We run bomb clearance under contract, and I want us to build our own tracked robot instead of hiring. The team sends it to a suspect object, looks it over, picks it up and carries it off while everyone stays behind cover. It has to hold 11 kg at full stretch, at least 1.2 m ahead of its nose, and 20 kg close in. The jaws should take things up to 150 mm across. I want the operator to see the jaws, the way ahead and the way back, and to hear and speak. Some sites forbid radio, so it must also work on a cable.

It travels in our vans: the bay is 1.8 m long and the ramp is good for 230 kg. It must pass a 550 mm gap, get over 150 mm kerbs and do at least 1.5 km/h. It works outdoors in rain, from -15 to 45 °C, for two hours on a charge. Our chargers are 24 V. A stop button must cut the drives and hold the robot on a slope. If it dies out there, two people must be able to free it and tow it away without power.

We need 40 a year. Aim for €30,000 each in material and bought parts. Our workshop does general fabrication and machining, with two fitters for assembly. There's money for one moulding tool and no more, so spend it where it counts.

**Design reasoning**

**Loads at full stretch**

1. **The arm's worst case comes first.** With the frame leaning fully forward, the load hangs 1.81 m ahead of the shoulder: 11 × 9.81 × 1.81 = 195 N m. The arm's own weight adds about 340 N m by estimate, so the shoulder needs some 530 N m. The elbow carries the load at 1.30 m, 140 N m, and about 300 N m in all.

**Kerbs, gaps and balance**

2. **One belt a side, with a raised nose.** Plain wheels as large as these (270 mm over the cleats) have a radius of 135 mm, less than the 150 mm kerb, so they would only push against it. Driven flippers would climb, but add two axes to buy and fit. A fixed nose idler, 275 mm high, gives the belt a 44° ramp from 37 to 232 mm above the floor.

3. **Weight goes to the tail.** The robot tips about its front wheels, and the load hangs 1.74 m ahead of them. So the drive wheels behind are steel and the front wheels aluminium, and the radio plate is 15 mm steel that also guards the tail, with a 25 mm ballast plate welded to its foot. By estimate, 11 kg is then 70% of the tipping load.

4. **Lithium batteries last the two hours, and ballast makes up for their lightness.** Two 12 V, 40 Ah lead blocks would weigh 27 kg and cost less. But of their nominal 960 Wh, so fast a discharge leaves some 70%, 670 Wh, even when warm, and -15 °C only some 60%, 576 Wh. The robot needs 700, and the hull has no room for larger blocks. Two lithium iron phosphate blocks of the same size hold 2 × 12.8 V × 50 Ah = 1,280 Wh. They weigh 13 kg by estimate, and the 14 kg saved cost 14 × 0.27 / 1.74 = 2.2 kg of tipping load. The ballast plate, 5.7 kg at 0.70 m behind the front wheels' axle, wins back 5.7 × 0.70 / 1.74 = 2.3 kg.

**Reach that fits the van**

5. **A two-legged frame carries a telescopic boom.** A slewing column would add a large bearing and a drive, though the tracks already turn the robot on the spot. Legs of 40 × 40 × 3 steel tube pivot between posts on the hull's sides. Drawn in and level, the robot is 1.60 m long. A fixed boom of the same reach would make it 1.90 m, too long for the bay unless the boom is raised.

6. **Screw actuators lift the arm.** A geared shoulder would need over six times the 85 N m of a track drive. Two bought 7.5 kN actuators act on a lever of 84 mm at its shortest, at full lean: 2 × 7,500 × 0.084 = 1,260 N m. A third gives the elbow at least 7,500 × 0.085 = 640 N m. All three have brakes. At stall, a lift actuator bends its 20 mm journal to 7,500 × 15.2 / 785 = 145 MPa, so studs and pin are 42CrMo4.

7. **The boom is two aluminium tubes.** They measure 50 and 40 mm square, with 3 mm walls. The elbow's 300 N m stresses the outer one to about 40 MPa. A Tr12 × 3 screw moves the inner tube 300 mm. Eight shimmed pads take up the raw tubes' tolerance, and stay 156 mm apart when the boom is out.

**A hand that holds**

8. **Worm sets drive pitch and grip.** Pitch gives 4.5 × 38 × 0.31 = 53 N m. The load needs 11 × 9.81 × 0.27 = 29 N m, and the hand about 9 more. The grip motor gives 6 × 25 × 0.31 = 46 N m for two fingers on 90 mm links, so about 250 N at each jaw. Rubber pads at a friction of 0.7 then hold 350 N, against 196 N for 20 kg. That load needs a friction of at least 196 / (2 × 250) = 0.39 in rain too, so the pads' rubber is to be chosen and tested on wet objects. Parallel links open the jaws to 174 mm.

9. **Roll is endless.** A 15 N m motor and a 62:46 gear pair give 20 N m. The spindle is hollow and takes the grip motor, which is fed through a slip ring behind it.

10. **Cameras go where the arm hides the view.** A zoom camera pans and tilts on the boom. Small ones watch the jaws, the way ahead and the way back, and one looks along the boom from a side bar. The zoom camera's box, under 2 kg, is centred 29 mm from its tilt axis and needs 0.6 N m at most; its drive gives 5.

**Driving, stopping and towing**

11. **Gear motors lie across the hull.** Each is 230 mm long and the hull is 300 wide inside, so they lie one behind the other. A 53:37 pair makes 60 N m into about 85 at the wheel. At 42 rpm and a 120 mm pitch radius, that is 1.9 km/h. Both tracks pull 2 × 85 / 0.12 = 1.4 kN. Taper bearings in a flanged cartridge carry each drive shaft.

12. **Two lock pins tie each drive wheel to its hub.** The brake holds 4 × 49 × 53/37 = 281 N m, or 3.1 kN a pin. With the pins pulled by hand, the wheel turns freely on a bronze bush and the robot is towed by its nose bar. The M8 eye on the hatch only leads a line.

13. **The stop chain feeds the contactor's coil and both track brakes.** Opening it cuts the drives and sets the brakes, even when motors running downhill keep the supply alive. Plugging in the control cable cuts the supply to both transmitters.

**What one mould buys**

14. **The mould goes to the belt.** It is rubber round two aramid bands, with cleats and drive lugs, and can't be cut from stock. Everything else suits 40 a year without tooling:
- Hull sides, deck, bogies, levers and most lids: laser-cut plate; fits are bored or reamed afterwards.
- Bellies, hood and brackets: laser-cut and bent.
- Frame legs and boom: sawn square tube, welded.
- Hubs, shafts and rollers: turned; the gears are hobbed.
- Pivot pins: bright bar, ground.
- Wrist, gripper and head housings: milled from block, and bored for their bearings or hubs.
- Battery cover and slot liner: nylon powder printing.
- Motors, actuators, worm sets, slip rings, bearings and cameras: bought.

**Leads that part at the joints**

15. Trunk, wrist, camera and head leads unplug at a junction box on the boom. The wrist lead is clipped to the boom and to the fork, and hangs in a loop between them for the extension. Slip rings pass the pan and roll axes.

**Order of assembly**

1. Weld, bore and paint the hull. Fit the controller and clip in the channel harnesses while it is empty.
2. Fit the axle cartridges, gears and track motors.
3. Fit posts, bogies, inner wheel halves and sprockets. Slide the belts on from the side, then add outer wheel halves, rollers and idlers, and tension the belts.
4. Fit batteries, deck, drive boards and hood.
5. Pin on the frame and lift actuators, then the boom and elbow actuator.
6. Add wrist, gripper, camera bar and head. Connect the leads and close the covers.

For service, the front battery lifts out through the deck under its own cover, and the rear one slides forward to the same opening. A hatch uncovers the controller.

**Check against the brief**

- 11 kg at full reach: met by calculation on level ground; to be tested. Only about 6° of slope is left there, the price of a narrow, light robot. Braking at 0.1 g on the level can tip it as well (tan 6° = 0.1), and the stop button brakes harder. So the controller's board has a tilt sensor, and the controller limits reach by the slope and speed by both; the limits are to be worked out.
- 1.2 m ahead of the nose: met, 1.4 m.
- 20 kg close in: met by calculation, with 27 kg allowed when the boom is in, the frame no further forward than upright and the hand hanging. The fingertips then stay about 0.2 m above the floor, too high to lift 20 kg off the ground. So with the frame upright and the boom at its steepest, 57°, the controller lets it run out 0.3 m: that lowers them 0.3 × sin 57° = 0.25 m, and the load hangs 0.57 m ahead of the front wheels, against 0.66 m with the boom in and level. Raised while still out, the boom would carry it to 0.96 m, so the controller draws the boom in as it rises and keeps the load within 0.66 m; to be tested.
- 150 mm jaws: met for flat-sided things, 174 mm. Missed for round ones lying across the hand: at 150 mm the fingertips stand 146 + 90 × cos 56.4° + 58 - 180 = 74 mm ahead of the palm, but such a thing is widest at 75 mm and would slip out. The fingers must be longer, and the wrist's load and the reach worked out again.
- 1.8 m bay: met, 1.60 m with the boom in and level.
- 550 mm gap: met, 478 mm over the lift actuators.
- 230 kg ramp: met on paper. The parts come to about 196 kg by estimate; to be weighed.
- 1.5 km/h: met, 1.9.
- 150 mm kerbs: the belt's ramp reaches high enough; to be tested.
- Two hours at 24 V: met by calculation. The run takes 350 W × 2 h = 700 Wh, and of the batteries' 1,280 Wh some 70%, 900 Wh, is left at -15 °C. Their peak current and their charging, which must be done above freezing, are to be checked, and the run tested in the cold. Motors running downhill charge them too, even in frost; whether that current must be burnt off in a resistor instead is also to be checked.
- Rain, -15 to 45 °C: to be tested. The hull is vented for the batteries, so it can't wade.
- Views, sound and speech: met while the frame leans back or stands upright. With the frame leaning forward, the view back is missed: the rear camera must move to the hull's tail, which the model doesn't have yet. A place there clear of the lift actuators and the radios' leads, and its cable's way to the controller, are to be worked out. The side camera reaches past the fingers and must be hinged up by hand for work on the ground. Nobody should leave cover for that, so its bar is set before the robot is sent out; the view from there is to be tested, and the hand camera still watches the jaws. When the head camera is panned to the rear, the controller keeps it near level to clear the junction box.
- Radio or cable: met on the robot; the operator's controller and its cable are still to be chosen.
- Stop on a slope: met by the brakes, which hold 2 × 281 / 0.12 = 4.7 kN at the belts, against a weight of (196 + 20) × 9.81 = 2.1 kN; to be tested.
- Towing without power: met by the lock pins; the effort is to be tested. With the pins out no brake acts on the wheels, so a way for two people to hold the robot on a slope is to be worked out.
- 40 a year, two fitters, one mould: one mould used; assembly hours to be tested.
- €30,000: not costed; material and bought parts must be priced before release. Bought actuators and laser-cut plate serve it; the lithium batteries add to it.

The rear camera's move, the longer fingers, the controller's limits for slope and speed, the hold for towing on a slope, the pricing, and the checks on the batteries hold up the release.

design.py (build123d, millimetres) builds the pieces and their assembly, and ends with product, the parts list, where each made piece names the folder of its shop programs. Its other words: bodies: what moves as one, the first standing still; joins: how the copies of a body hold; joints: a tree, each at 0 in the pose drawn; stops: copies that meet at the end of a range; loops: pins that close a linkage; couples: gears, screws, belts and cables; rolls: how it runs on the floor; cables: drawn only; order: each copy with the way it comes from, and how far; show: about six seconds of the product at work; along: threaded on before the wire is fixed; yearly: how many are made in a year; spec: the ratings, loads, sizes and flows of such a product; drives: what moves each axis; tools: tool points with their payload; harnesses: wires and cables with their ends, holds and runs, cut to length. Part 1 of 6:

FILE: design.py
"""Tracked bomb disposal robot: two belts, a lifting frame, a telescopic boom with wrist and gripper, and a pan-and-tilt head.

It faces -x; its left side is -y. Flat pieces are drawn in the x-z plane of their link, turned pieces along z.
"""

import math
from collections import defaultdict
from contextlib import contextmanager
from functools import cache

from build123d import *


# ---- Standard sizes
PITCH = {3: 0.5, 4: 0.7, 5: 0.8, 6: 1, 8: 1.25, 10: 1.5, 12: 1.75, 16: 2, 20: 2.5}  # ISO 261 coarse
FINE = 1.5  # pitch of glands and tube threads
CLEAR = {3: 3.4, 4: 4.5, 5: 5.5, 6: 6.6, 8: 9, 10: 11}  # ISO 273
CAP_HEAD = {3: (5.5, 2.5), 4: (7, 3), 5: (8.5, 4), 6: (10, 5), 8: (13, 6), 10: (16, 8), 12: (18, 10)}  # ISO 4762: head, key
BUTTON_HEAD = {4: (7.6, 2.5), 5: (9.5, 3), 6: (10.5, 4), 8: (14, 5), 10: (17.5, 6)}  # ISO 7380: head, key
SUNK_HEAD = 2.24  # ISO 10642: head over thread
HEXAGON = {5: (8, 4.7), 6: (10, 5.2), 8: (13, 6.8), 10: (16, 8.4), 12: (18, 10.8), 16: (24, 14.8), 20: (30, 18)}  # ISO 4032: across flats, height
KEYS = {12: (4, 4, 2.5), 15: (5, 5, 3), 20: (6, 6, 3.5), 30: (8, 7, 4)}  # DIN 6885, by shaft: width, height, depth in the shaft
LIGHT_KEY = KEYS[12]
CIRCLIPS = {15: (14.3, 1, 3.6), 20: (19, 1.2, 4), 30: (28.6, 1.5, 5), 45: (42.5, 1.75, 6.7)}  # DIN 471: groove, thickness, lugs
BEARINGS = {"7000": (10, 26, 8), "6002": (15, 32, 9), "7002": (15, 32, 9), "6202": (15, 35, 11), "6004": (20, 42, 12),
            "6005": (25, 47, 12), "6806": (30, 42, 7), "6809": (45, 58, 7)}  # bore, outside, width
TAPER_D, TAPER_W, TAPER_CUP, TAPER_STEP = 62, 17.25, 14, 1.25  # bearing 30206
WASHERS = {"Washer M5": (5.3, 10, 1), "Washer M8": (8.4, 16, 1.6), "Washer M10": (10.5, 20, 2), "Washer M16": (17, 30, 3), "Washer M20": (21, 37, 3), "Reel spring": (10.2, 20, 0.8),
           "Link washer": (8.4, 16, 1.6), "Large washer M5": (5.3, 20, 1.2), "Large washer M8": (8.4, 24, 2), "Large washer M10": (10.5, 30, 2.5), "End washer": (10.5, 42, 4),
           "Hub washer": (10.5, 70, 4), "Worm shim": (15, 21, 0.5), "Piston shim": (14, 20, 0.5)}  # bore, outside, thickness
RUN, TIGHT, SNUG = 0.05, 0.02, 0.01  # play of a running fit, off the shaft; grip on a bearing ring that turns under its load, and on one that stands
PLUG_PLAY, TUBE_PLAY, GLUE_GAP = 0.3, 0.9, 0.02  # of a plug in a milled or measured mouth; of one in or on a raw tube; of a dowel set in retaining compound
EDGE, FOLD_R = 0.5, 3  # lead-in chamfer; inner radius in thin sheet
BACKLASH = {1: 0.08, 2: 0.25, 2.5: 0.15}  # by module
CAMERA_CABLE, HEAD_BUNDLE, SIGNAL_CABLE, MOTOR_CABLE, LARGE_BUNDLE, CONDUIT = 3.5, 4, 5, 7.5, 11, 13  # diameters
GLAND_THREAD, MOTOR_THREAD, TRUNK_THREAD = 12, 16, 20  # glands for 3 to 6.5 and 4.5 to 10; conduit fitting and round sockets
GLANDS = {CAMERA_CABLE: "Fine gland", SIGNAL_CABLE: "Signal gland", MOTOR_CABLE: "Motor gland", CONDUIT: "Trunk gland"}

# ---- Hull
HULL_Y, SIDE_T = 160, 10  # half width and side plate
BELLY_T, BELLY_R = 5, 8
HULL_FRONT, HULL_REAR, HULL_TOP, DECK_SLOPE = -570, 400, 320, 2.5
NOSE_DROP, TAIL_DROP = 50, 165  # end walls below the deck
FLOOR_Z = 125
BELLY_FRONT = [(-330, 95), (-240, 95), (-200, FLOOR_Z)]
BELLY_REAR = [(180, FLOOR_Z), (225, 52), (335, 52)]  # the sump under the gears
NOSE_BAR, NOSE_BAR_D, NOSE_EAR = (-590, 352), 25, 20
BAR, HATCH_END = 20, -320  # cross bars under the deck
BAR_X = [HULL_FRONT + BELLY_T + BAR / 2, HATCH_END - BAR / 2, HATCH_END + BAR / 2, HULL_REAR - BELLY_T - BAR / 2]
BAR_SCREWS_Y = [-90, 0, 90]
RIM_SCREWS_X = [-530, -440, -355, -270, -150, -50, 50, 150, 240, 325]
GASKET_T, DECK_T, GASKET_W = 2, 5, 16
RUBBER_T, FOAM_T = 2.5, 3  # gaskets as cut; their covers squeeze them to GASKET_T
DECK_Z = GASKET_T + DECK_T
BATTERY, BATTERY_X, BATTERY_POLE = (165, 197, 170), (-89, 77), (62, 75)  # 12.8 V 50 Ah lithium block
TRAY_T, TRAY_RIMS, TRAY_PLAY, STRAP_Y, STRAP, STRAP_ROD = 12, (11, 17), 5, 110, (25, 3), 182  # battery tray and straps
SHELF_X, SHELF_Z, SHELF_T = (-485, -335), 245, 5  # board tray in the nose
BATTERY_WINDOW, CABLE_SLOT, ARM_WINDOW = (-176, 44, -104, 104), (73, 300, -22, 22), (-290, -236, -4, 114)  # in the deck
HOOD_X, HOOD_H, HOOD_Y, HOOD_T = (64, 322), (52, 142), 120, 2
HOOD_BASE_T, HOOD_SCREWS_X, HOOD_SCREW_Y = 3, [80, 155, 230], 132
HOOD_RIB, HOOD_RIB_SECTION, HOOD_BOLTS = [(72, 43), (153, 18)], (8, 5), [(189, 36), (271, 20)]
COWL = [(-145, 0), (-135, 29, 14), (-20, 37, 120), (30, 57, 25), (54, 57, 8), (54, 0)]
COWL_Y, COWL_T, COWL_SCREWS_X, COWL_SCREW_Y = 100, 3, [-184, -116, -44, 40], 116
COWL_FLANGE, COWL_FLANGE_T, SOCKET_ROOM = (-192, 57, -125, 125), 5, 17  # the last: for a socket spanner on the straps' nuts
GLAND_BOX, GLAND_BOX_H, GLAND_BOX_T = (-296, -230, -16, 126), 34, 5
GLAND_BOX_Y, GLAND_BOX_Z = {"rear camera": 12, "speaker": 38, "trunk": 68, "elbow": 98}, 16
FRONT_GLAND_Y, REAR_GLANDS_Y, REAR_GLAND_Z = 40, {"radio": -28, "line": 0, "video": 28}, -135
GAITER_D, GAITER_RIBS, GAITER_PITCH = 30, 8, 6  # on the drive camera's lead
# Each vent leaves 8 cm2 at its louvres' throat and 9 in its flame screen, for the gas of a cell that fails
VENT_THREAD, VENT_BORE, VENT_D, VENT_HOLE, LOUVRES, LOUVRE_PITCH = 50, 44, 60, 50.5, 7, 6
HULL_VENT, HOOD_VENT = (85, -62), (0, 102)  # in the tail, and at the hood's ridge
MICROPHONE, MICROPHONE_H = (-76, 135), 140
BREATHER, BREATHER_D, BREATHER_H = (38, 134), 16, 100
FAIRLEAD, FAIRLEAD_D, FAIRLEAD_H = (-390, 0), 44, 70
DRIVE_CAMERA, DRIVE_CAMERA_Z, DRIVE_CAMERA_WEB, BRACKET_W = (-34, FRONT_GLAND_Y), 36, 21, 24  # its foot, from the fairlead
RADIO_PLATE, RADIO_PLATE_Y, RADIO_PLATE_T = (-115, 265), 55, 15
GUARD_Y, GUARD_TOP = 155, -5  # the plate's foot guards the tail, and weighs against the arm
BALLAST_Z, BALLAST_T = -110, 25  # the ballast plate's lower edge, clear of the radios' leads, and its thickness
RADIO_PLATE_SCREWS = [(y, z) for y in (-130, -40, 40, 130) for z in (-35, -100)]
RADIO, RADIO_Z, LINE_UNIT, LINE_UNIT_Z = (38, 54, 140), 165, (36, 80, 50), 240
RADIO_SCREWS = [(y, RADIO_Z + z) for y in (-15, 15) for z in (-10, 40)]
LINE_UNIT_SCREWS = [(y, LINE_UNIT_Z + 12) for y in (-12, 12)]
AERIAL_X, AERIALS = 21, {"whip": (-28, 4, 905), "rod": (28, 9, 500)}  # y, diameter, height
SWITCH_Y, SWITCH_Z, SWITCH_HOLE = 86, 100, 22.3  # IEC 60947-5-1 panel holes
HOOD_GLAND_Z = 52  # under each switch, for a lift actuator's cable
CHARGE_SOCKET = (165, 58)  # in the hood's right side

# ---- Running gear; heights along an axle count outward from the hull's side
AXLE_X, AXLE_Z = 280, 135
WHEEL_D, WHEEL_FLANGE, WHEEL_TREAD, WHEEL_LIP, WHEEL_WEB, WHEEL_DISH = 230, 242, 20, 3, 6, (188, 224)
WHEEL_BORE, WHEEL_PCD, HUB_D, HUB_T = 60, 100, 120, 8
# Each drive wheel rides on a greased bronze bush, and two ball lock pins tie it to its keyed hub (3.1 kN each at the brake's torque).
# With them pulled out by hand, a robot without power is towed by its nose bar
WHEEL_BUSH_D, WHEEL_PLAY, WHEEL_SCREW_ANGLE, LOCK_PCD, LOCK_HOLE = 66, 0.8, 30, 90, 10.2
LOCK_PIN, LOCK_HEAD, LOCK_BALL, LOCK_RECESS = (10, 30, 8), (16, 14), 3, (14, 2.7)  # diameter, grip, tip; diameter, height; room for the balls behind the hub
SPROCKET_T, SPROCKET_TEETH, SPROCKET_GAP = 12, 30, (16, 13)
TRACK_H, TRACK_W, TRACK_T = 40, 50, 10  # belt's middle, width and carcass
CORD_W, CORD_T = 19, 1.5  # the two woven bands that take the belt's pull
CORD_Y = (TRACK_W - CORD_W) / 2
CLEAT, LUG, LUG_W = (17, 7, 10), (11, 7, 8), 11  # root, tip, height
ROLLER_D, ROLLER_W, ROLLER_X, ROLLER_GROOVE = 80, 42, 83, (60, 13)
ROLLER_Z = AXLE_Z - WHEEL_D / 2 + ROLLER_D / 2
IDLER, IDLER_POST, IDLER_CHEEK_R, IDLER_CHEEK_T = (-535, 275), (-445, 200), 26, 8
SLIDE_T, SLIDE_END, SLIDE_TRAVEL, SLIDE_SCREWS = 15, -425, 14, [(-480, 275), (-448, 245)]
TENSION_X, TENSION_Z, TENSION_H, TENSION_BLOCK, TENSION_SCREW = -365, 270, 10, (25, 20, 44), 14
RAIL_T, RAIL_W, RAIL_L, RAIL_Z = 5, 25, 360, 200
BOGIE_T, BOGIE_PAD_Z, BOGIE_PAD_L = 10, 240, 130
BOGIE = [(0, 195, 15), (58, 128, 20), (65, 42, 17), (101, 42, 17), (103, 135, 20), (36, 222, 6), (65, 226, 4), (65, 254, 6)]  # one half
BOGIE_SCREWS = [(x, BOGIE_PAD_Z) for x in (-50, 50)] + [(x, RAIL_Z) for x in (-28, 28)]
SCRAPER, SCRAPER_Z, SCRAPER_SCREW = (38, 44, 16), 113, 10
PLATE_T = 10  # posts, tail plates and motor plates
TAIL_ROLLER, TAIL_ROLLER_D, TAIL_ROLLER_W, TAIL_AXLE_D = (462, 110), 44, 26, 10
TAIL = [(328, 298, 8), (328, 272, 8), (366, 225, 20), (412, 135, 20), (470, 86, 12), (480, 118, 12), (448, 150, 20), (420, 240, 60), (416, 318, 30), (398, 357, 19), (345, 350, 24), (344, 303, 8)]
TAIL_SCREWS, TAIL_DOWELS, DOWEL_D = [(380, 266), (380, 242), (342, 286)], [(378, 287), (362, 254)], 10
CARTRIDGE_D, CARTRIDGE_PCD, CARTRIDGE_FLANGE, CARTRIDGE_SPAN, CARTRIDGE_RIB = 90, 115, (135, 10), (-33, 19), (-17, -7)
SHAFT_D, SHAFT_COLLAR, STUB_D, STUB_COLLAR_H = 30, 40, 25, 14
SPANNER_FLATS = (36, 10)  # across, and long: a spanner holds stub axles and lift studs by their collars against the locking nuts
AXLE_SEAL = (SHAFT_COLLAR, TAPER_D, 7)
O_RING_CORD, O_RING_GROOVE = 2, (86.8, -6.5, -3.8)  # round the cartridge's pilot
HUB_SPAN = (TRACK_H - SPROCKET_T / 2 - WHEEL_WEB - HUB_T, TRACK_H + SPROCKET_T / 2 + WHEEL_WEB)
DRIVE_MODULE, DRIVE_GEAR, DRIVE_PINION, DRIVE_FACE, DRIVE_HUB = 2.5, 53, 37, 22, 4
DRIVE_CENTRES = DRIVE_MODULE * (DRIVE_GEAR + DRIVE_PINION) / 2
DRIVE_H = CARTRIDGE_RIB[0] - TAPER_W - DRIVE_HUB - DRIVE_FACE  # inner face of both gears
DRIVE_BOSS, AXLE_KEY_L, AXLE_KEYS = 6, 28, (0, 180)  # the gear's inner hub; two keys in each hub bear 63 MPa at 85 N m
DRIVE_ANGLE = {-1: 63, 1: 123}  # where each side's motor lies round the axle
TRACK_MOTOR_D, TRACK_MOTOR_L, TRACK_MOTOR_PILOT, TRACK_MOTOR_PCD, TRACK_MOTOR_SHAFT = 84, 230, 50, 68, (20, 48)
PILLAR_D, PILLAR_L, PILLAR_PCD, PILLAR_SPIGOT = 16, 54, 116, (12, 4)  # the spigots fix the gears' centres

# ---- Upper arm; x runs from the shoulder to the elbow
SHOULDER, ARM_ANGLE, ARM_L = (-210, 415), 51, 650
SHOULDER_RANGE, ELBOW_RANGE = (-5, 90), (-20, 80)
POST_W, POST_FOOT = 70, 272
POST_SCREWS = [(SHOULDER[0] + x, z) for x in (-23, 23) for z in (282, 316)]
POST_DOWELS = [(SHOULDER[0] + x, 299) for x in (-23, 23)]
LEG, LEG_WALL, LEG_Y, LEG_SPAN, LEG_DRAIN_X, TUBE_R = 40, 3, 128, (5, 690), 24, 5
PIN_D, BUSH, BOSS_D = 20, (26, 25, 32, 3), 40  # pivot pins; their bushes: outside, length, flange, its thickness
EYE_PIN_D, EYE_FLANGE, EYE_W = 16, (4, 2), 26  # the elbow actuator's pins, in double shear; rim and thickness of the eyes' bushes, and the eyes' width
CHEEK_T = 8
CHEEK = [(-38, -20, 25), (30, -42, 30), (64, -36, 10), (116, -22, 6), (122, 25, 6), (97, 75, 6), (9, 89, 6), (-34, 30, 25)]
GUSSET = [(580, -20, 5), (690, -20, 5), (706, 22, 8), (512, 120, 8), (505, 30, 8), (530, 14, 10), (580, 14, 5)]
GUSSET_BOLT, LINE_GUIDE, LINE_GUIDE_ANGLE, BOW = (608, 39), (546, 74), 43, (32, 8, 26)  # the recovery line's anchor and guide; bow: centres, bar, height
LIFT_X, LIFT_TUBE_D, LIFT_Y, LIFT_FOOT = 220, 32, 200, (380, 328)
# A stalled lift actuator bends its journals to 150 MPa; they are cut from bar that is bought quenched and tempered (yield 650).
# The stud's nut, at 150 N m, presses its collar on with 50 kN; 34 keep it seated at stall
STUD_THREAD, STUD_THREAD_SPAN, STUD_COLLAR, STUD_FILLET, LIFT_PIN_D, LIFT_PIN_TAPER = 16, (-26, -3), 44, 1.5, 22, 5
ELBOW_FOOT, ELBOW_Y, LUG_R = (32, 55), -78, 17  # the elbow actuator's rear pin
LUG_Y = EYE_W / 2 + EYE_FLANGE[1] + 0.5 + CHEEK_T / 2
CARRIER = [(312, -16, 6), (372, -20, 20), (412, -122, 8), (440, -166, 8), (492, -182, 12), (514, -136, 8), (490, -44, 20), (490, 16, 6), (400, 55, 30), (349, 109, 8), (312, 82, 8)]
CARRIER_T, CARRIER_SCREWS, LINE_EYE = 6, [(335, 0), (470, 0)], (340, 82)
LEG_SPACER_D = 12  # welded into the legs where screws pass
REEL, REEL_D, REEL_T, REEL_HUB, REEL_SPINDLE, REEL_STAND = (404, -18), 190, 3, (70, 30), 16, 12
REEL_PCD, LINE_D = 50, 130
SPEAKER, SPEAKER_SIZE, SPEAKER_ANGLE, SPEAKER_SCREW = (462, -108), (80, 50, 76), -70, 22
REAR_CAMERA, REAR_CAMERA_DIP, REAR_CLIP = (471, -169), 30, (422, -117)  # its foot; it serves for backing with the frame between folded and upright
REAR_BRACKET, REAR_BRACKET_X, REAR_BRACKET_SCREWS = (18, 28, 22), (-12, 36), [(14, -14), (28, -14)]  # the camera's stand-off, shelf and leg

# ---- Actuators, along z from the rear pin
ACTUATOR_IN = 501
ACTUATORS = {"left lift": (300, 1, 0, 415), "right lift": (300, -1, 0, 415), "elbow": (275, -1, 90, 450)}  # stroke, the motor's side, the pins' angle, the tube's end
EYES = {"left lift": (PIN_D, 40, 19), "right lift": (PIN_D, 40, 19), "elbow": (EYE_PIN_D, 36, 17)}  # pin, diameter, end beyond the pin
FOOT_D, FLANGE_D, FLANGE_SPAN, FLANGE_SEAMS = 46, 78, (43, 133), (57, 85, 125)
GEAR_BOX_Z, GEAR_BOX, ACTUATOR_MOTOR, ACTUATOR_MOTOR_Y = 105, (-27, 56, 40), (58, 125), 37  # gear box: from, to, width
TUBE_D, NOSE_D, NOSE_END, GUIDE_END, TUBE_SLEEVE = 50, 42, 460, 478, (56, 80)
ROD_D, ROD_HEAD = 30, (38, 128, 142)

# ---- Worm sets and gear motors
WORM_MODULE, WORM_D, WORM_FACE, WORM_HUB_L, WORM_COLLAR = 2, 24, 18, 31.8, (21, 24)  # collar: diameter, start
WORM_TEETH, WORM_BORE, CASE_BORE = {"grip": 25, "pitch": 38}, {"grip": 15, "pitch": 20}, {"grip": 56, "pitch": 84}
WORM_SPAN, WORM_L = {"grip": (-24, 48), "pitch": (-30, 54)}, {"grip": 26, "pitch": 32}
WORM_CENTRES = {kind: (WORM_MODULE * teeth + WORM_D) / 2 for kind, teeth in WORM_TEETH.items()}
# An anvil reaches through the case to the tip bearing's inner ring while the worm is pressed in, and an end cap then shuts the way
ANVIL_WAY, END_CAP, END_CAP_GRIP, END_CAP_SPOT = 18, (20, 4), 0.2, 27  # the way; the cap's seat and its depth, the rubber's oversize, and a spot face where the wall slants
END_WALL = {"grip": 10, "pitch": 6.5}  # from the worm's tip to the cap's face
MOTOR_PLATE, TIES = (70, 40, 8), [(x, y) for x in (-30, 30) for y in (-14, 14)]
MOTORS = {"42": (42, 131, 50, 25, 32, 4), "36": (36, 100, 40, 20, 28, 3)}  # body, length, gearbox, pilot, circle, screw
MOTOR_SHAFT, MOTOR_SHAFT_L, MOTOR_FLAT = 10, 28, 4  # the flat's distance from the axis
SET_SCREW_Z = 23  # from the motor's face, in the boom's lead screw

# ---- Boom; x runs back from the elbow, and the tubes lie BOOM_Z above it
BOOM_ANGLE, BOOM_Z, BOOM, BOOM_WALL, BOOM_SPAN = 2, 100, 50, 3, (-560, -55)
INNER, INNER_SPAN, EXTENSION = 40, (-590, -125), 300
ELBOW_EYE = (-173, 49)
CRADLE = [(-205, 40, 18), (12, -36, 30), (42, 14, 28), (-18, 72, 12), (-60, 72, 3), (-60, 112, 8), (-195, 112, 8)]
COLLAR, COLLAR_SPAN, COLLAR_CAP_T, COLLAR_SCREWS = (62, 70), (-580, -545), 3, (32, 59)
# The inner tube runs on eight pads. Their shims are picked to leave SLIDE_PLAY at the welded tubes' tightest place; piston and collar clear the tubes by SLIDE_GAP
SLIDE_PAD_T, SLIDE_SHIM_T, SLIDE_PLAY, SLIDE_GAP, COLLAR_PAD, WIPER_T = 3, WASHERS["Piston shim"][2], 0.05, 1, (18, INNER), 2
TOOL_RAIL, TOOL_RAIL_SCREWS = (-525, -410, 20, 6), [-512, -470, -428]
STOP_STRIP = (26, 1.2)  # two lie ahead of the piston and meet the collar's pads
PISTON_L, PISTON_PLUG, BOOM_SCREW_D, BOOM_LEAD, BOOM_NUT_L, BOOM_NUT = 25, 30, 12, 3, 20, (28, 10, 20)  # nut: head, its length, thread
TAIL_BLOCK, TAIL_BLOCK_SCREWS = (-90, -34), [(-72, -15), (-72, 15)]
SADDLE, SADDLE_T = [(-150, -18, 6), (-42, -18, 6), (-36, -82, 6), (70, -82, 8), (70, 92, 8), (-150, 92, 20)], 6
BOX, BOX_AT, BOX_WALL, BOX_RIM, BOX_LID = (90, 160, 90), (17, 5), 4, 3, (4, 12)  # junction box
BOX_PORTS = {"trunk": ("+X", 22, 56), "boom motor": ("+X", -15, 46), "head": ("+Y", 0, 56), "wrist": ("-Y", 6, 58), "camera": ("-Y", -22, 32)}  # wall, place along it, height
BOX_SOCKETS = {"trunk": ("M23", 12), "head": ("M23", 19), "wrist": ("M23", 19), "camera": ("M12", 12)}  # shell and ways; the modules part at these
SHELLS, SOCKET_L = {"M23": (TRUNK_THREAD, 8), "M12": (MOTOR_THREAD, 1.5)}, 18  # panel thread, amps a contact
BOX_SCREW_X = 28

# ---- Wrist and hand, about the pitch axis
WRIST_X, FORK_Y, FORK_L, FORK_T, BRIDGE_T, BRIDGE_H, BRIDGE_SCREW = -730, (-88, 43), 115, 10, 25, 50, 14
CAP_D, CAP_T, CAP_PCD, PITCH_CASE_ANGLE, CASE_SEAT, CASE_LID_T = 68, 7, 55, 20, 3, 5
CASE_D, CASE_T, CASE_TIES, CASE_EAR, PITCH_KEY_L = 92, 40, (80, 52), 7, 28
TRUNNION_D, TRUNNION_T, TRUNNION_SCREWS = 68, 6, [(x, z) for x in (-12, 12) for z in (-24, 24)]
HAND_X, HAND_Y, HAND_Z, HAND_R = (-84, 30), (-81, 36), 36, 8
HAND_SCREWS = [(y, z) for y in (-74, 29) for z in (-29, 29)]
GEAR_ROOM, ROLL_WALL, HAND_COVER_T = -61, 6, 5
ROLL_GEAR, ROLL_PINION, ROLL_FACE = 62, 46, 12  # module 1
ROLL_SHAFT, ROLL_KEY_L, ROLL_KEY_Z, ROLL_HUB = 12, 18, 17, 24
ROLL_CENTRES = (ROLL_GEAR + ROLL_PINION) / 2
SPINDLE_FRONT, SPINDLE_REAR, SPINDLE_BORE, SPINDLE_PCD, ROLL_SEAL = -83, 35, 37, 47, (55, 63, 5)
MOTOR_SEAL = (41.5, 46, 4)  # closes the gap round the roll motor
HAND_CAMERA, HAND_BRACKET = (-70, 20), (-22, -48, -82, 80)  # looks over the palm at the jaws; bracket: foot, web, nose, height
HAND_BRACKET_SCREWS = [(HAND_BRACKET[0] - 7, HAND_CAMERA[1] + y) for y in (-5, 5)]
TAIL_CAP, TAIL_CAP_L, TAIL_CAP_SCREW = 64, 18, 26
SLIP_RING, SLIP_ROTOR, NECK_RING_L = (22, 26), (8, 10), 42
PALM_X, PALM_Y, PALM_Z, PALM_WALL = (-180, -98), 69, 27, 8
PALM_TIES = [(y, z) for y in (-58, 58) for z in (-13, 13)]
PALM_SCREWS = [(-108, -42), (-108, 42), (-174, -21), (-174, 21)]
KNUCKLE_X, KNUCKLE_Y, KNUCKLE_D = PALM_X[1] - WORM_SPAN["grip"][1], WORM_CENTRES["grip"], WORM_BORE["grip"]  # the two worm wheels' shafts
LINK_L, LINK_T, LINK_OFFSET, LINK_FLATS, GRIP_ANGLE, GRIP_OPEN = 90, 8, (-22, -25), 11, 10, 75
FINGER_TIP, JAW_X, JAW_HALF, JAW_SLOPE = (-58, 24), -33, 13, 25  # the tip and its half height; the vee across the jaw: middle, half width, slope
JAW_GROOVE, PAD, PAD_AT = 6, (11, 2, 17), 8.6  # depth of the 90 degree vee along the jaw; the pads, and the middles of those in the vee from its root
JAW_Y, JAW_DEPTH = PAD[1] - KNUCKLE_Y, JAW_HALF * math.tan(math.radians(JAW_SLOPE))  # the pads on the lands meet first
FINGER = [(11, 10, 9), (-8, 11, 9), (FINGER_TIP[0], -24, 3), (FINGER_TIP[0], JAW_Y), (JAW_X - JAW_HALF, JAW_Y), (JAW_X, JAW_Y + JAW_DEPTH, 6.5),
          (JAW_X + JAW_HALF, JAW_Y), (-7, JAW_Y, 2), (11, -8, 9)]

# ---- Camera bar, about its knuckle
BAR_KNUCKLE, BAR_KNUCKLE_D, BAR_KNUCKLE_W = (-48, 97), 54, 44
BAR_NECK_D, BAR_NECK_L, BAR_WASHER_T = 40, 40, 2  # the neck holds the bar clear of the open fingers
BAR_RANGE, BAR_STOP_D, BAR_STOP_R = 60, 6, 13  # it is raised by hand for work on the ground; a dowel in a slot ends its swing
BAR_SCREW, BAR_SPRING, BAR_SPRING_H = (12, 40, 10, 16), (12.2, 25, 1.5), 1.7  # ISO 7379; two DIN 2093 springs, 2.05 high when free, press with 2500 N
BAR_TUBE = [(20, 13, 26), (44, 26, 128), (36, 128, 165), (28, 165, 196)]  # diameter, from, to
BAR_ROD_D, BAR_ROD_BORE, BAR_ROD_SPAN, BAR_SET_X = 18, 12, (130, 475), 148
LAMP_X, LAMP_CLAMP_T, LAMP_DROP, LAMP, LAMP_NECK = -257, 14, 52, (40, 66), 26
POD = [(-484, -34, 10), (-476, -56, 6), (-346, -56, 6), (-346, 48, 6), (-468, 48, 6), (-484, 8, 10)]
POD_W, POD_WALL, POD_ROOM, POD_WINDOW, LID_T = 60, 5, (-472, -351, -52, 44), (-13, 30), 3
POD_ROD_SCREWS, POD_PLUGS = [-455, -375], [(x, z) for x in (-440, -395) for z in (-22, 22)]  # the plugs close the holes for a sight's clamp
POD_SCREWS = [(-471, -49), (-352, -50), (-352, 42), (-477, 4)]
BULLET_D, BULLET_L, BULLET_Z = 30, 46, 17  # small cameras, and their axis above the foot; all four stand upright
POD_CAMERA, POD_PLINTH = (-440, POD_WALL + BULLET_Z), (-420, POD_WINDOW[0] - BULLET_Z)  # the camera's foot; end and top of the plinth under it

# ---- Head, about the foot of the pan axis
PAN, TILT_Z, TILT_ANGLE = (-113, 55), 182, -6
HEAD_X, HEAD_Y, HEAD_Z, HEAD_WALL, HEAD_R = 65, (-34, 42), (29, 219), 6, 12
HEAD_SCREWS = [(x, z) for x in (-60, 60) for z in (HEAD_Z[0] + 5, HEAD_Z[1] - 5)]
NECK_D, NECK_FLANGE, NECK_PCD, NECK_L, NECK_KEY_L, NECK_KEY_Z = 30, 52, 42, 52, 14, 43
HEAD_HUB, HEAD_HUB_PCD, HEAD_HUB_PILOT = (14, 35), 59, 48
HEAD_GEAR, HEAD_PINION, HEAD_FACE = 48, 28, 8  # module 1
HEAD_CENTRES = (HEAD_GEAR + HEAD_PINION) / 2
HEAD_SHELF, HEAD_CLIP, CAMERA_CLIP = (62, 70), (-10, 120), (48, -10)
HEAD_PLUGS = [(-34, 46), (48, 46)]  # screws that close the pan gears' grease holes
PAN_PILLARS, TILT_PILLARS = [(40, -22), (40, 22), (-40, 0)], [(40, -22), (40, 22), (40, 48)]
TILT_MOTOR_SCREWS = [(x, y) for x in (-15, 15) for y in (13, -35)]
CAMERA_X, CAMERA_W, CAMERA_H, CAMERA_T, CAMERA_BACK_T, CAMERA_END_T, VISOR = (-144, 86), 90, 100, 2, 5, 10, 12
CAMERA_ENDS = (CAMERA_X[0] + VISOR + CAMERA_END_T / 2, CAMERA_X[1] - CAMERA_END_T / 2)
ZOOM, ZOOM_X, WINDOW_D, WINDOW_T, HEAD_LAMP = (88, 52, 56), -74, 46, 3, (-71, 0)

# ---- Boards: size, and the pitch of their screws
BOARD_T, STANDOFF = 1.6, 8
CONTROLLER, DRIVE_BOARD, BOOM_BOARD = ((130, 270), (120, 260)), ((170, 84), (160, 74)), ((74, 142), (64, 132))
DRIVE_BOARD_AT = (228, 69)
# A block and an insulating pad under each pair of half bridges lead their heat into the deck, which is left bare there: 105 C in the track's at 25 A and 45 C
HEAT_BLOCK, HEAT_BLOCKS_AT, HEAT_PAD_T, HEAT_SCREWS = (56, 20), [(22, 16), (-22, -19)], 0.5, [(-24, 2), (24, 2)]


# ---- Sketches and features

WAYS = {"+X": (1, 0, 0), "-X": (-1, 0, 0), "+Y": (0, 1, 0), "-Y": (0, -1, 0), "+Z": (0, 0, 1), "-Z": (0, 0, -1)}
UP, DOWN = (Align.CENTER, Align.CENTER, Align.MIN), (Align.CENTER, Align.CENTER, Align.MAX)


def polar(r, angle, about=(0, 0)):
    return about[0] + r * math.cos(math.radians(angle)), about[1] + r * math.sin(math.radians(angle))


def ring(pcd, count, start=45, about=(0, 0)):
    return [polar(pcd / 2, start + 360 * k / count, about) for k in range(count)]


def grid(a, b, about=(0, 0)):
    return [(about[0] + i * a / 2, about[1] + j * b / 2) for i in (-1, 1) for j in (-1, 1)]


def spot(way, level, at=(0, 0)):
    """A place on the face that looks along way, at that level; at holds the other two coordinates in x, y, z order."""
    origin = list(at)
    origin.insert("XYZ".index(way[1]), level)
    return Location(Plane(tuple(origin), x_dir=(0, 1, 0) if way[1] == "X" else (1, 0, 0), z_dir=WAYS[way]))


def spots(way, level, points):
    return [spot(way, level, p) for p in points]


def turned(angle, z=0):
    return Pos(0, 0, z) * Rot(0, 0, angle)


def across(s, y, at=(0, 0), angle=0):
    """A frame that looks out to side s, from s * y; its x lies at that angle in the side view."""
    return spot("+Y" if s > 0 else "-Y", s * y, at) * turned(-s * angle)


def point(frame, x=0, y=0, z=0):
    return [round(v, 4) for v in (frame * Pos(x, y, z)).position]


def direction(frame, x=0, y=0, z=1):
    return [round(v, 6) for v in (frame * Pos(x, y, z)).position - frame.position]


def outline(corners):
    """A face through corners (x, y) or (x, y, radius)."""
    if sum(a[0] * b[1] - a[1] * b[0] for a, b in zip(corners, [*corners[1:], corners[0]])) < 0:
        corners = corners[::-1]
    with BuildSketch() as sketch:
        Polygon(*[c[:2] for c in corners], align=None)
        for x, y, r in (c for c in corners if len(c) == 3):
            fillet(sketch.vertices().sort_by_distance((x, y, 0))[0], r)
    return sketch.sketch


def window(x0, x1, y0, y1, r):
    return outline([(x0, y0, r), (x1, y0, r), (x1, y1, r), (x0, y1, r)])


def tangents(circles):
    """For circles (x, y, r) in anticlockwise order: the angle at which a taut band leaves each."""
    return [math.degrees(math.atan2(b[1] - a[1], b[0] - a[0]) - math.acos((a[2] - b[2]) / math.dist(a[:2], b[:2])))
            for a, b in zip(circles, [*circles[1:], circles[0]])]


def lobed(*circles):
    """The face inside a taut band round circles (x, y, r)."""
    leaves = tangents(circles)
    with BuildSketch() as sketch:
        with BuildLine():
            for k, (c, n) in enumerate(zip(circles, [*circles[1:], circles[0]])):
                wrap = (leaves[k] - leaves[k - 1]) % 360
                ThreePointArc(*[polar(c[2], leaves[k - 1] + wrap * f, c) for f in (0, 0.5, 1)])
                Line(polar(c[2], leaves[k], c), polar(n[2], leaves[k], n))
        make_face()
    return sketch.sketch


def folded(line, t, r):
    """The section of a bent sheet: t thick to the left of the line, with inner radius r."""
    ways = [(Vector(b) - Vector(a)).normalized() for a, b in zip(line, line[1:])]
    right, left = [], []
    for p, a, b in zip(line, [ways[0], *ways], [*ways, ways[-1]]):
        mitre, turn = (a + b) * (t / (1 + a.dot(b))), a.cross(b).Z
        radii = [(), ()] if abs(turn) < 1e-9 else [(r + t,), (r,)] if turn > 0 else [(r,), (r + t,)]
        right.append((*p, *radii[0]))
        left.append((p[0] - mitre.Y, p[1] + mitre.X, *radii[1]))
    return outline(right + left[::-1])


def box_section(w, h, wall):
    with BuildSketch() as sketch:
        RectangleRounded(w, h, TUBE_R)
        RectangleRounded(w - 2 * wall, h - 2 * wall, TUBE_R - wall, mode=Mode.SUBTRACT)
    return sketch.sketch


def stepped(outside, inside=(), edge=EDGE):
    """Half the section of a turned piece, from steps (diameter, from, to). Outer corners get a lead-in."""
    inside = inside or [(0, outside[0][1], outside[-1][2])]
    points = [(d / 2, z) for d, *span in outside for z in span] + [(d / 2, z) for d, *span in inside for z in span][::-1]
    corners = []
    for a, p, b in zip([points[-1], *points], points, [*points[1:], points[0]]):
        before, after = Vector(p) - Vector(a), Vector(b) - Vector(p)
        if edge and p[0] and before.cross(after).Z > 0 and min(before.length, after.length) > 2.6 * edge:
            corners += [tuple(Vector(p) + way.normalized() * edge)[:2] for way in (-before, after)]
        else:
            corners.append(p)
    return Plane.XZ * outline(corners)


def clipped(d, start, seat, end):
    """Steps of a journal from start to end, with the groove of a DIN 471 circlip beyond seat."""
    groove, t, _ = CIRCLIPS[round(d)]
    return [(d, start, seat), (groove, seat, seat + t + 0.1), (d, seat + t + 0.1, end)]


def gear_outline(module, teeth, addendum=1):
    """Involute teeth of 20 degrees, the first on +x."""
    pitch, pressure = module * teeth / 2, math.radians(20)
    base, root, tip = pitch * math.cos(pressure), pitch - 1.25 * module, pitch + addendum * module
    start = max(base, root)

    def half(r):
        roll = math.acos(min(base / r, 1))
        return math.degrees((math.pi * module / 2 - BACKLASH[module]) / (2 * pitch) + math.tan(pressure) - pressure - math.tan(roll) + roll)

    edges = []
    for k in range(teeth):
        a, step = 360 * k / teeth, 360 / teeth
        for s in (-1, 1):
            edges.append(Edge.make_three_point_arc(*[polar(r, a + s * half(r)) for r in (start, (start + tip) / 2, tip)]))
            if start > root:
                edges.append(Edge.make_line(polar(root, a + s * half(start)), polar(start, a + s * half(start))))
        edges.append(Edge.make_three_point_arc(*[polar(tip, a + s * half(tip)) for s in (-1, 0, 1)]))
        edges.append(Edge.make_three_point_arc(*[polar(root, a + b) for b in (half(start), step / 2, step - half(start))]))
    face = Face(Wire(edges))
    return face if face.normal_at().Z > 0 else -face


def drill(places, d, depth):
    with Locations(*places):
        Cylinder(d / 2, depth, align=DOWN, mode=Mode.SUBTRACT)


def seat_bore(places, d, depth):
    """Seats with a lead-in."""
    drill(places, d, depth)
    with Locations(*places):
        Cone(d / 2 - EDGE, d / 2 + EDGE, 2 * EDGE, align=DOWN, mode=Mode.SUBTRACT)


def round_socket(places, d, depth):
    """The groove between a connector's shell and its insert."""
    drill(places, d, depth)
    with Locations(*[at * Pos(0, 0, -depth) for at in places]):
        Cylinder(d / 2 - 1.5, depth - 1, align=UP)


def tap(places, m, depth):
    """Blind threads, drilled three pitches deeper."""
    drill(places, m, depth)
    drill(places, round(m - PITCH[m], 1), depth + 3 * PITCH[m])


def countersink(places, m, depth):
    drill(places, CLEAR[m], depth)
    with Locations(*places):
        Cone(m / 2, SUNK_HEAD * m / 2, (SUNK_HEAD - 1) * m / 2, align=DOWN, mode=Mode.SUBTRACT)


def keyseat(d, z, length, light=False):
    """A DIN 6885 seat on the +x side of a shaft; a hollow shaft takes the light key."""
    w, _, depth = LIGHT_KEY if light else KEYS[d]
    with BuildSketch(Plane.YZ.offset(d / 2 - depth)) as slot:
        with Locations((0, z)):
            SlotOverall(length, w, rotation=90)
    return slot.sketch


def keyway(d, angles=(0,), light=False):
    """DIN 6885 keyways through a hub, at those angles from +x."""
    w, h, depth = LIGHT_KEY if light else KEYS[d]
    with Locations(*[turned(angle) for angle in angles]):
        Box(d / 2 - depth + h + 0.3, w, 500, align=(Align.MIN, Align.CENTER, Align.CENTER), mode=Mode.SUBTRACT)


def flats(width, z0, z1, at=Pos()):
    """Two flats that face the y of at."""
    with Locations(*[at * Pos(0, s * (width / 2 + 25), z0) for s in (-1, 1)]):
        Box(100, 50, z1 - z0, align=UP, mode=Mode.SUBTRACT)



DECK = Pos(0, 0, HULL_TOP) * Rot(0, DECK_SLOPE, 0)
ON_DECK = DECK * Pos(0, 0, DECK_Z)
ON_GASKET = ON_DECK * Pos(0, 0, GASKET_T)
ARM = Pos(SHOULDER[0], 0, SHOULDER[1]) * Rot(0, -ARM_ANGLE, 0)
ELBOW = ARM * Pos(ARM_L, 0, 0) * Rot(0, ARM_ANGLE + BOOM_ANGLE, 0)
TUBES = ELBOW * Pos(0, 0, BOOM_Z)
ON_SADDLE = TUBES * Pos(0, 0, BOOM / 2 + SADDLE_T)
JUNCTION = ON_SADDLE * Pos(*BOX_AT)
WRIST = TUBES * Pos(WRIST_X, 0, 0)
CAMERA_BAR = WRIST * Pos(BAR_KNUCKLE[0], FORK_Y[0] - FORK_T - BAR_NECK_L - BAR_KNUCKLE_W / 2, BAR_KNUCKLE[1]) * Rot(0, -BOOM_ANGLE, 0)
HEAD = ON_SADDLE * Pos(*PAN)
PAN_NECK = Rot(0, 0, 180)  # in the head: z along the axis, x toward its motor
TILT_NECK = spot("+Y", HEAD_Y[0] - HEAD_Z[0], (0, TILT_Z))
CAMERA = HEAD * Pos(0, HEAD_Y[0] - HEAD_Z[0], TILT_Z) * Rot(0, TILT_ANGLE, 0)
INSIDE_Y = HULL_Y - SIDE_T
ARM_Y = LEG_Y + LEG / 2
FLOOR, SHELF = Pos(0, 0, FLOOR_Z + BELLY_T), Pos(sum(SHELF_X) / 2, 0, SHELF_Z)
HOOD, MAST = ON_GASKET * Pos(0, 0, HOOD_BASE_T), DECK * Pos(HULL_REAR, 0)
SPEAKER_BACK = ARM * across(1, -ARM_Y, SPEAKER, SPEAKER_ANGLE)
REAR_CAMERA_FOOT = Pos(REAR_CAMERA[0], -ARM_Y - CARRIER_T - REAR_BRACKET[0], REAR_CAMERA[1]) * Rot(0, ARM_ANGLE + REAR_CAMERA_DIP, 0) * turned(180)  # on the arm
POD_FLOOR, WORK_LAMP = CAMERA_BAR * Pos(0, BAR_ROD_D / 2), CAMERA_BAR * spot("-X", LAMP_X + LAMP_CLAMP_T / 2, (0, -LAMP_DROP))
CAMERA_LAMP = CAMERA * spot("-X", CAMERA_ENDS[0] + CAMERA_END_T / 2, HEAD_LAMP)
ROLL_RING, PAN_RING = WRIST * spot("-X", SPINDLE_REAR + 4), HEAD * Pos(0, 0, HEAD_SHELF[1] - SLIP_ROTOR[1])


def on_side(x, z):
    """A point of the deck's frame in the hull's side view."""
    return tuple((DECK * Pos(x, 0, z)).position)[::2]


def deck_screws(x0, x1):
    rim = [(x, s * (HULL_Y - SIDE_T / 2)) for x in RIM_SCREWS_X for s in (-1, 1)]
    return [p for p in rim + [(x, y) for x in BAR_X for y in BAR_SCREWS_Y] if x0 < p[0] < x1]


HATCH_SPAN, DECK_SPAN = (HULL_FRONT + 4, HATCH_END - 0.5), (HATCH_END + 0.5, HULL_REAR - 0.5)
HOOD_SCREWS = [(x, s * HOOD_SCREW_Y) for x in HOOD_SCREWS_X for s in (-1, 1)] + [(HOOD_X[1] + 12, y) for y in (-40, 40)]
COWL_SCREWS = [(x, s * COWL_SCREW_Y) for x in COWL_SCREWS_X for s in (-1, 1)] + [(COWL_SCREWS_X[0], y) for y in (-40, 40)]
GLAND_BOX_SCREWS = [(x, y) for x in (GLAND_BOX[0] + 10, GLAND_BOX[1] - 10) for y in (GLAND_BOX[2] + 6, GLAND_BOX[3] - 6)]
POWER_UNITS = {"Contactor": Pos(108, -68) * turned(180), "Fuse box": Pos(108, 68)}  # under the hood
UNIT_FEET, UNIT_POLES, UNIT_H, UNIT_TOP = [(0, -25), (0, 38)], [(-17, -6), (17, -6)], 22, 46
UNIT_SCREWS = [point(unit, *p)[:2] for unit in POWER_UNITS.values() for p in UNIT_FEET]
BUS_BAR = [point(unit, *p)[:2] for unit, p in zip(POWER_UNITS.values(), UNIT_POLES[::-1])]
STRAP_SCREWS = [(x, s * STRAP_Y) for x in BATTERY_X for s in (-1, 1)]
DRIVE_BOARDS = [Pos(DRIVE_BOARD_AT[0], s * DRIVE_BOARD_AT[1]) * turned(90 + 90 * s) for s in (-1, 1)]
BRIDGE_CLAMPS = [(x + u, y + v) for x, y in HEAT_BLOCKS_AT for u, v in HEAT_SCREWS]  # on a drive board
TRAY_CLIPS = [Pos(x, s * y, TRAY_T) * turned(-s * angle) for x, y, angle in ((-165, 112, 90), (-10, 112, 90), (135, 112, 90), (169, 70, 180)) for s in (-1, 1)]


# ---- Hull

def hull_side(s):
    """The side plate at s * y, with its outer face on y = 0."""
    out = "+Y" if s > 0 else "-Y"
    keel = FRONT_LINE[1:-1] + REAR_LINE[1:-1]
    motor = polar(DRIVE_CENTRES, DRIVE_ANGLE[s], (AXLE_X, AXLE_Z))
    x, z = NOSE_BAR
    ear = [on_side(HULL_FRONT, 0), (x + NOSE_EAR, z + NOSE_EAR, NOSE_EAR - 1), (x - NOSE_EAR, z + NOSE_EAR, NOSE_EAR - 1), (x - NOSE_EAR, z - 10, NOSE_EAR)]
    with BuildPart() as side:
        extrude(Plane.XZ * outline([*[(*p, BELLY_R + BELLY_T) for p in keel], on_side(HULL_REAR, 0), *ear]), SIDE_T, dir=(0, -s, 0))
        drill([spot(out, 0, NOSE_BAR)], NOSE_BAR_D + 0.3, SIDE_T)
        seat_bore([spot(out, 0, (AXLE_X, AXLE_Z))], CARTRIDGE_D, SIDE_T)
        drill([spot(out, 0, (-AXLE_X, AXLE_Z))], STUB_D, SIDE_T)
        drill(spots(out, 0, ring(CARTRIDGE_PCD, 6, 30, (AXLE_X, AXLE_Z)) + BOGIE_SCREWS + SLIDE_SCREWS + TAIL_SCREWS), 8, SIDE_T)
        drill(spots(out, 0, [(TENSION_X, TENSION_Z + k * TENSION_SCREW) for k in (-1, 1)]), 6, SIDE_T)
        drill(spots(out, 0, POST_SCREWS), CLEAR[8], SIDE_T)
        drill(spots(out, 0, POST_DOWELS + TAIL_DOWELS), DOWEL_D + GLUE_GAP, SIDE_T)
        pillars = spots(out, 0, ring(PILLAR_PCD, 3, DRIVE_ANGLE[s], motor))
        countersink(pillars, 8, SIDE_T)
        drill(pillars, PILLAR_SPIGOT[0], SIDE_T)
        tap([DECK * Pos(x, -s * SIDE_T / 2) for x in RIM_SCREWS_X], 5, 12)
    return side.part


def make_hull_side_left():
    return hull_side(-1)


def make_hull_side_right():
    return hull_side(1)


FRONT_LINE = [on_side(HULL_FRONT, 0), on_side(HULL_FRONT, -NOSE_DROP), *BELLY_FRONT, (0, FLOOR_Z)]
REAR_LINE = [(0, FLOOR_Z), *BELLY_REAR, on_side(HULL_REAR, -TAIL_DROP), on_side(HULL_REAR, 0)]


def make_front_belly():
    with BuildPart() as belly:
        extrude(Plane.XZ * folded(FRONT_LINE, BELLY_T, BELLY_R), INSIDE_Y, both=True)
    return belly.part


def make_rear_belly():
    with BuildPart() as belly:
        extrude(Plane.XZ * folded(REAR_LINE, BELLY_T, BELLY_R), INSIDE_Y, both=True)
        drill([DECK * p for p in spots("+X", HULL_REAR + 1, RADIO_PLATE_SCREWS)], 5, BELLY_T + 2)
        drill([DECK * spot("+X", HULL_REAR + 1, (y, REAR_GLAND_Z)) for y in REAR_GLANDS_Y.values()], GLAND_THREAD, BELLY_T + 2)
        drill([DECK * spot("+X", HULL_REAR + 1, HULL_VENT)], VENT_HOLE, BELLY_T + 2)
    return belly.part


def make_cross_bar():
    with BuildPart() as bar:
        Box(BAR, 2 * INSIDE_Y, BAR, align=DOWN)
        tap([Pos(0, y) for y in BAR_SCREWS_Y], 5, 12)
    return bar.part


def make_nose_bar():
    with BuildPart() as bar:
        Cylinder(NOSE_BAR_D / 2, 2 * HULL_Y)
    return bar.part


def make_battery_tray():
    with BuildPart() as tray:
        extrude(window(BATTERY_X[0] - BATTERY[0] / 2 - TRAY_RIMS[0], BATTERY_X[1] + BATTERY[0] / 2 + TRAY_RIMS[1], -STRAP_Y - 22, STRAP_Y + 22, 8), TRAY_T)
        with Locations((sum(BATTERY_X) / 2, 0)):
            Box(BATTERY_X[1] - BATTERY_X[0] + BATTERY[0] + TRAY_PLAY, BATTERY[1] + TRAY_PLAY, TRAY_T, align=UP, mode=Mode.SUBTRACT)
        drill(spots("+Z", TRAY_T, STRAP_SCREWS), 6, TRAY_T)
        drill(TRAY_CLIPS, 5, TRAY_T)
    return tray.part


def make_battery_strap():
    with BuildPart() as strap:
        Box(STRAP[0], 2 * STRAP_Y + 20, STRAP[1], align=UP)
        drill(spots("+Z", STRAP[1], [(0, -STRAP_Y), (0, STRAP_Y)]), CLEAR[6], STRAP[1])
    return strap.part


POLE_X = (BATTERY_X[0] + BATTERY_POLE[0], BATTERY_X[1] - BATTERY_POLE[0])


def make_battery_link():
    with BuildPart() as link:
        extrude(lobed(*[(x, 0, 9) for x in POLE_X]), 2)
        drill(spots("+Z", 2, [(x, 0) for x in POLE_X]), 7, 2)
    return link.part


def make_bus_bar():
    with BuildPart() as bar:
        extrude(lobed(*[(*p, 8) for p in BUS_BAR]), 2)
        drill(spots("+Z", 2, BUS_BAR), 7, 2)
    return bar.part


def make_slot_liner():
    """Keeps the cables off the deck's cut edge."""
    def slot(by):
        x0, x1, y0, y1 = CABLE_SLOT
        return window(x0 - by, x1 + by, y0 - by, y1 + by, 8 + by)

    with BuildPart() as liner:
        extrude(slot(3), 2)
        extrude(slot(-0.1), -DECK_T - 1)
        extrude(slot(-2), 2 * DECK_T, both=True, mode=Mode.SUBTRACT)
        fillet([edge for k in (0, -1) for edge in liner.faces().sort_by(Axis.Z)[k].inner_wires()[0].edges()], 1)
    return liner.part


def make_board_tray():
    with BuildPart() as tray:
        Box(SHELF_X[1] - SHELF_X[0], 2 * INSIDE_Y, SHELF_T, align=DOWN)
        drill(spots("+Z", 0, grid(*CONTROLLER[1])), 3, SHELF_T)
    return tray.part


def battery_opening():
    """The front battery lifts out here, and the rear one slides forward to it."""
    with BuildSketch() as opening:
        add(window(*BATTERY_WINDOW, 8))
        with Locations((BATTERY_X[0], 0)):
            SlotCenterToCenter(2 * STRAP_Y, SOCKET_ROOM, rotation=90)
    return opening.sketch

def make_deck():
    with BuildPart() as deck:
        extrude(window(*DECK_SPAN, 0.5 - HULL_Y, HULL_Y - 0.5, 3), -DECK_T)
        for opening in (battery_opening(), window(*CABLE_SLOT, 8), window(*ARM_WINDOW, 8)):
            extrude(opening, -DECK_T, mode=Mode.SUBTRACT)
        drill(spots("+Z", 0, STRAP_SCREWS[2:]), SOCKET_ROOM, DECK_T)
        drill(spots("+Z", 0, deck_screws(*DECK_SPAN)), CLEAR[5], DECK_T)
        drill(spots("+Z", 0, HOOD_SCREWS + COWL_SCREWS + UNIT_SCREWS), 5, DECK_T)
        drill(spots("+Z", 0, GLAND_BOX_SCREWS), 4, DECK_T)
        drill([at * Pos(*p) for at in DRIVE_BOARDS for p in grid(*DRIVE_BOARD[1]) + BRIDGE_CLAMPS], 3, DECK_T)
        drill([Pos(*MICROPHONE)], 12, DECK_T)
        drill([Pos(*BREATHER)], 12.5, DECK_T)
    return deck.part


def make_hatch():
    with BuildPart() as hatch:
        extrude(window(*HATCH_SPAN, 0.5 - HULL_Y, HULL_Y - 0.5, 3), -DECK_T)
        drill(spots("+Z", 0, deck_screws(*HATCH_SPAN) + ring(FAIRLEAD_D - 14, 3, 0, FAIRLEAD)), CLEAR[5], DECK_T)
    return hatch.part


def flat_gasket(shape, opening, screws, m=5, t=RUBBER_T):
    with BuildPart() as gasket:
        extrude(shape, t)
        extrude(opening, t, mode=Mode.SUBTRACT)
        drill(spots("+Z", t, screws), CLEAR[m], t)
    return gasket.part


def rim_gasket(span):
    opening = window(span[0] + BAR + 2, span[1] - BAR - 2, GASKET_W - HULL_Y, HULL_Y - GASKET_W, 6)
    return flat_gasket(window(*span, -HULL_Y, HULL_Y, 3), opening, deck_screws(*span))


def make_deck_gasket():
    return rim_gasket(DECK_SPAN)


def make_hatch_gasket():
    return rim_gasket(HATCH_SPAN)


HOOD_LINE = [(HOOD_X[1], 0), (HOOD_X[1], HOOD_H[1]), (HOOD_X[0], HOOD_H[0]), (HOOD_X[0], 0)]


def make_hood():
    with BuildPart() as hood:
        extrude(Plane.XZ * folded(HOOD_LINE, HOOD_T, FOLD_R), HOOD_Y - HOOD_T, both=True)
        drill(spots("+X", HOOD_X[1], [(s * SWITCH_Y, SWITCH_Z) for s in (-1, 1)]), SWITCH_HOLE, HOOD_T)
        drill(spots("+X", HOOD_X[1], [(s * SWITCH_Y, HOOD_GLAND_Z) for s in (-1, 1)]), MOTOR_THREAD + 0.5, HOOD_T)
        drill([spot("+X", HOOD_X[1], HOOD_VENT)], VENT_HOLE, HOOD_T)
    return hood.part


def make_hood_side(*holes):
    return side_plate(outline([HOOD_LINE[0], *[(*p, FOLD_R + HOOD_T) for p in HOOD_LINE[1:3]], HOOD_LINE[3]]), HOOD_T, (CLEAR[6], HOOD_BOLTS), *holes)


def make_hood_socket_side():
    return make_hood_side((MOTOR_THREAD + 0.5, [CHARGE_SOCKET]))


def make_hood_rib():
    w, t = HOOD_RIB_SECTION
    return side_plate(lobed(*[(*p, w / 2) for p in HOOD_RIB]), t)


def hood_rim(t):
    with BuildPart() as rim:
        rear, ear, edge = HOOD_X[1] + 20, HOOD_SCREWS_X[-1] + 10, HOOD_SCREW_Y + 8
        half = [(HOOD_X[0] - 5, edge, 5), (ear, edge, 5), (ear + 15, HOOD_Y + 5, 5), (rear, HOOD_Y + 5, 5)]
        extrude(outline(half + [(x, -y, r) for x, y, r in half[::-1]]), t)
        extrude(window(HOOD_X[0] + 4, HOOD_X[1] - 4, 4 - HOOD_Y, HOOD_Y - 4, 3), t, mode=Mode.SUBTRACT)
        drill(spots("+Z", t, HOOD_SCREWS), CLEAR[5], t)
    return rim.part


def make_hood_base():
    return hood_rim(HOOD_BASE_T)


def make_hood_gasket():
    return hood_rim(RUBBER_T)


def make_battery_cover():
    room = [(COWL[0][0] + COWL_T, 0), (COWL[1][0] + COWL_T, COWL[1][1] - COWL_T, 11), *[(x, z - COWL_T, r) for x, z, r in COWL[2:4]],
            (COWL[4][0] - COWL_T, COWL[4][1] - COWL_T, 5), (COWL[5][0] - COWL_T, 0)]
    with BuildPart() as cover:
        extrude(Plane.XZ * outline(COWL), COWL_Y, both=True)
        fillet([e for e in cover.edges() if abs(e.center().Y) > COWL_Y - 1 and e.center().Z > 1], 5)
        extrude(window(*COWL_FLANGE, 8), COWL_FLANGE_T)
        extrude(Plane.XZ * outline(room), COWL_Y - COWL_T, both=True, mode=Mode.SUBTRACT)
        drill(spots("+Z", COWL_FLANGE_T, COWL_SCREWS), 6.5, COWL_FLANGE_T)
    return cover.part


def make_battery_gasket():
    return flat_gasket(window(*COWL_FLANGE, 8), battery_opening(), COWL_SCREWS, t=FOAM_T)


def make_gland_box_gasket():
    return flat_gasket(window(*GLAND_BOX, 6), window(*ARM_WINDOW, 8), GLAND_BOX_SCREWS, 4)


def make_gland_box():
    with BuildPart() as box:
        extrude(window(*GLAND_BOX, 6), GLAND_BOX_H)
        extrude(window(*ARM_WINDOW, 8), GLAND_BOX_H - GLAND_BOX_T, mode=Mode.SUBTRACT)
        drill(spots("+Z", GLAND_BOX_H, GLAND_BOX_SCREWS), CLEAR[4], GLAND_BOX_H)
        for name, y in GLAND_BOX_Y.items():
            drill([spot("+X", GLAND_BOX[1], (y, GLAND_BOX_Z))], {"trunk": TRUNK_THREAD, "elbow": MOTOR_THREAD}.get(name, GLAND_THREAD), 8)
        drill([spot("-X", GLAND_BOX[0], (FRONT_GLAND_Y, GLAND_BOX_Z))], GLAND_THREAD, 8)
    return box.part


def make_breather():
    """Lets the batteries' gas out above splashing water."""
    with BuildPart() as stack:
        revolve(stepped([(12, -12, 0), (BREATHER_D, 0, BREATHER_H)], [(8.5, -12, BREATHER_H - 14), (0, BREATHER_H - 14, BREATHER_H)]))
        drill([spot("+X", BREATHER_D / 2, (0, BREATHER_H - 18))], 4.5, BREATHER_D)
    return stack.part


def make_fairlead_post():
    with BuildPart() as post:
        revolve(stepped([(FAIRLEAD_D, 0, FAIRLEAD_H / 2), (FAIRLEAD_D - 10, FAIRLEAD_H / 2, FAIRLEAD_H)]))
        tap([Pos(0, 0, FAIRLEAD_H)], 8, 13)
        tap(spots("-Z", 0, ring(FAIRLEAD_D - 14, 3, 0)), 5, 12)
    return post.part


DRIVE_CAMERA_R, DRIVE_CAMERA_ANGLE = math.hypot(*DRIVE_CAMERA), math.degrees(math.atan2(*DRIVE_CAMERA[::-1]))
CAMERA_BRACKET_LINE = [(-BRACKET_W / 2, FAIRLEAD_H), (DRIVE_CAMERA_WEB, FAIRLEAD_H), (DRIVE_CAMERA_WEB, DRIVE_CAMERA_Z - LID_T), (DRIVE_CAMERA_R + BRACKET_W / 2, DRIVE_CAMERA_Z - LID_T)]


def make_camera_bracket():
    """Hangs under the eye bolt, and steps down so that the drive camera stands upright on it."""
    with BuildPart() as bracket:
        extrude(Plane.XZ * folded(CAMERA_BRACKET_LINE, LID_T, FOLD_R), BRACKET_W / 2, both=True)
        drill([Pos(0, 0, FAIRLEAD_H + LID_T)], CLEAR[8], LID_T)
        drill([Pos(DRIVE_CAMERA_R, 0, DRIVE_CAMERA_Z)], CLEAR[6], LID_T)
    return bracket.part


def make_radio_plate():
    half = [(GUARD_Y, RADIO_PLATE[0], 12), (GUARD_Y, GUARD_TOP, 12), (RADIO_PLATE_Y, GUARD_TOP, 12), (RADIO_PLATE_Y, RADIO_PLATE[1], 8)]
    radios = [(y + middle, z) for middle, *_ in AERIALS.values() for y, z in RADIO_SCREWS]
    with BuildPart() as plate:
        extrude(Plane.YZ * outline(half + [(-y, z, r) for y, z, r in half[::-1]]), RADIO_PLATE_T)
        drill(spots("-X", 0, RADIO_PLATE_SCREWS + radios + LINE_UNIT_SCREWS), CLEAR[5], RADIO_PLATE_T)
        drill([spot("-X", 0, HULL_VENT)], VENT_D + 4, RADIO_PLATE_T)
    return plate.part


def make_ballast_plate():
    """Welded to the radio plate's foot; it makes up for batteries lighter than lead."""
    with BuildPart() as plate:
        extrude(Plane.YZ * window(-GUARD_Y, GUARD_Y, BALLAST_Z, GUARD_TOP, 12), BALLAST_T)
        drill(spots("-X", 0, RADIO_PLATE_SCREWS), CLEAR[5], BALLAST_T)
        drill([spot("-X", 0, HULL_VENT)], VENT_D + 4, BALLAST_T)
    return plate.part


def bare_board(size, screws, *more):
    with BuildPart() as board:
        Box(*size, BOARD_T, align=UP)
        drill(spots("+Z", BOARD_T, [*grid(*screws), *more]), 3.2, BOARD_T)
    return board.part
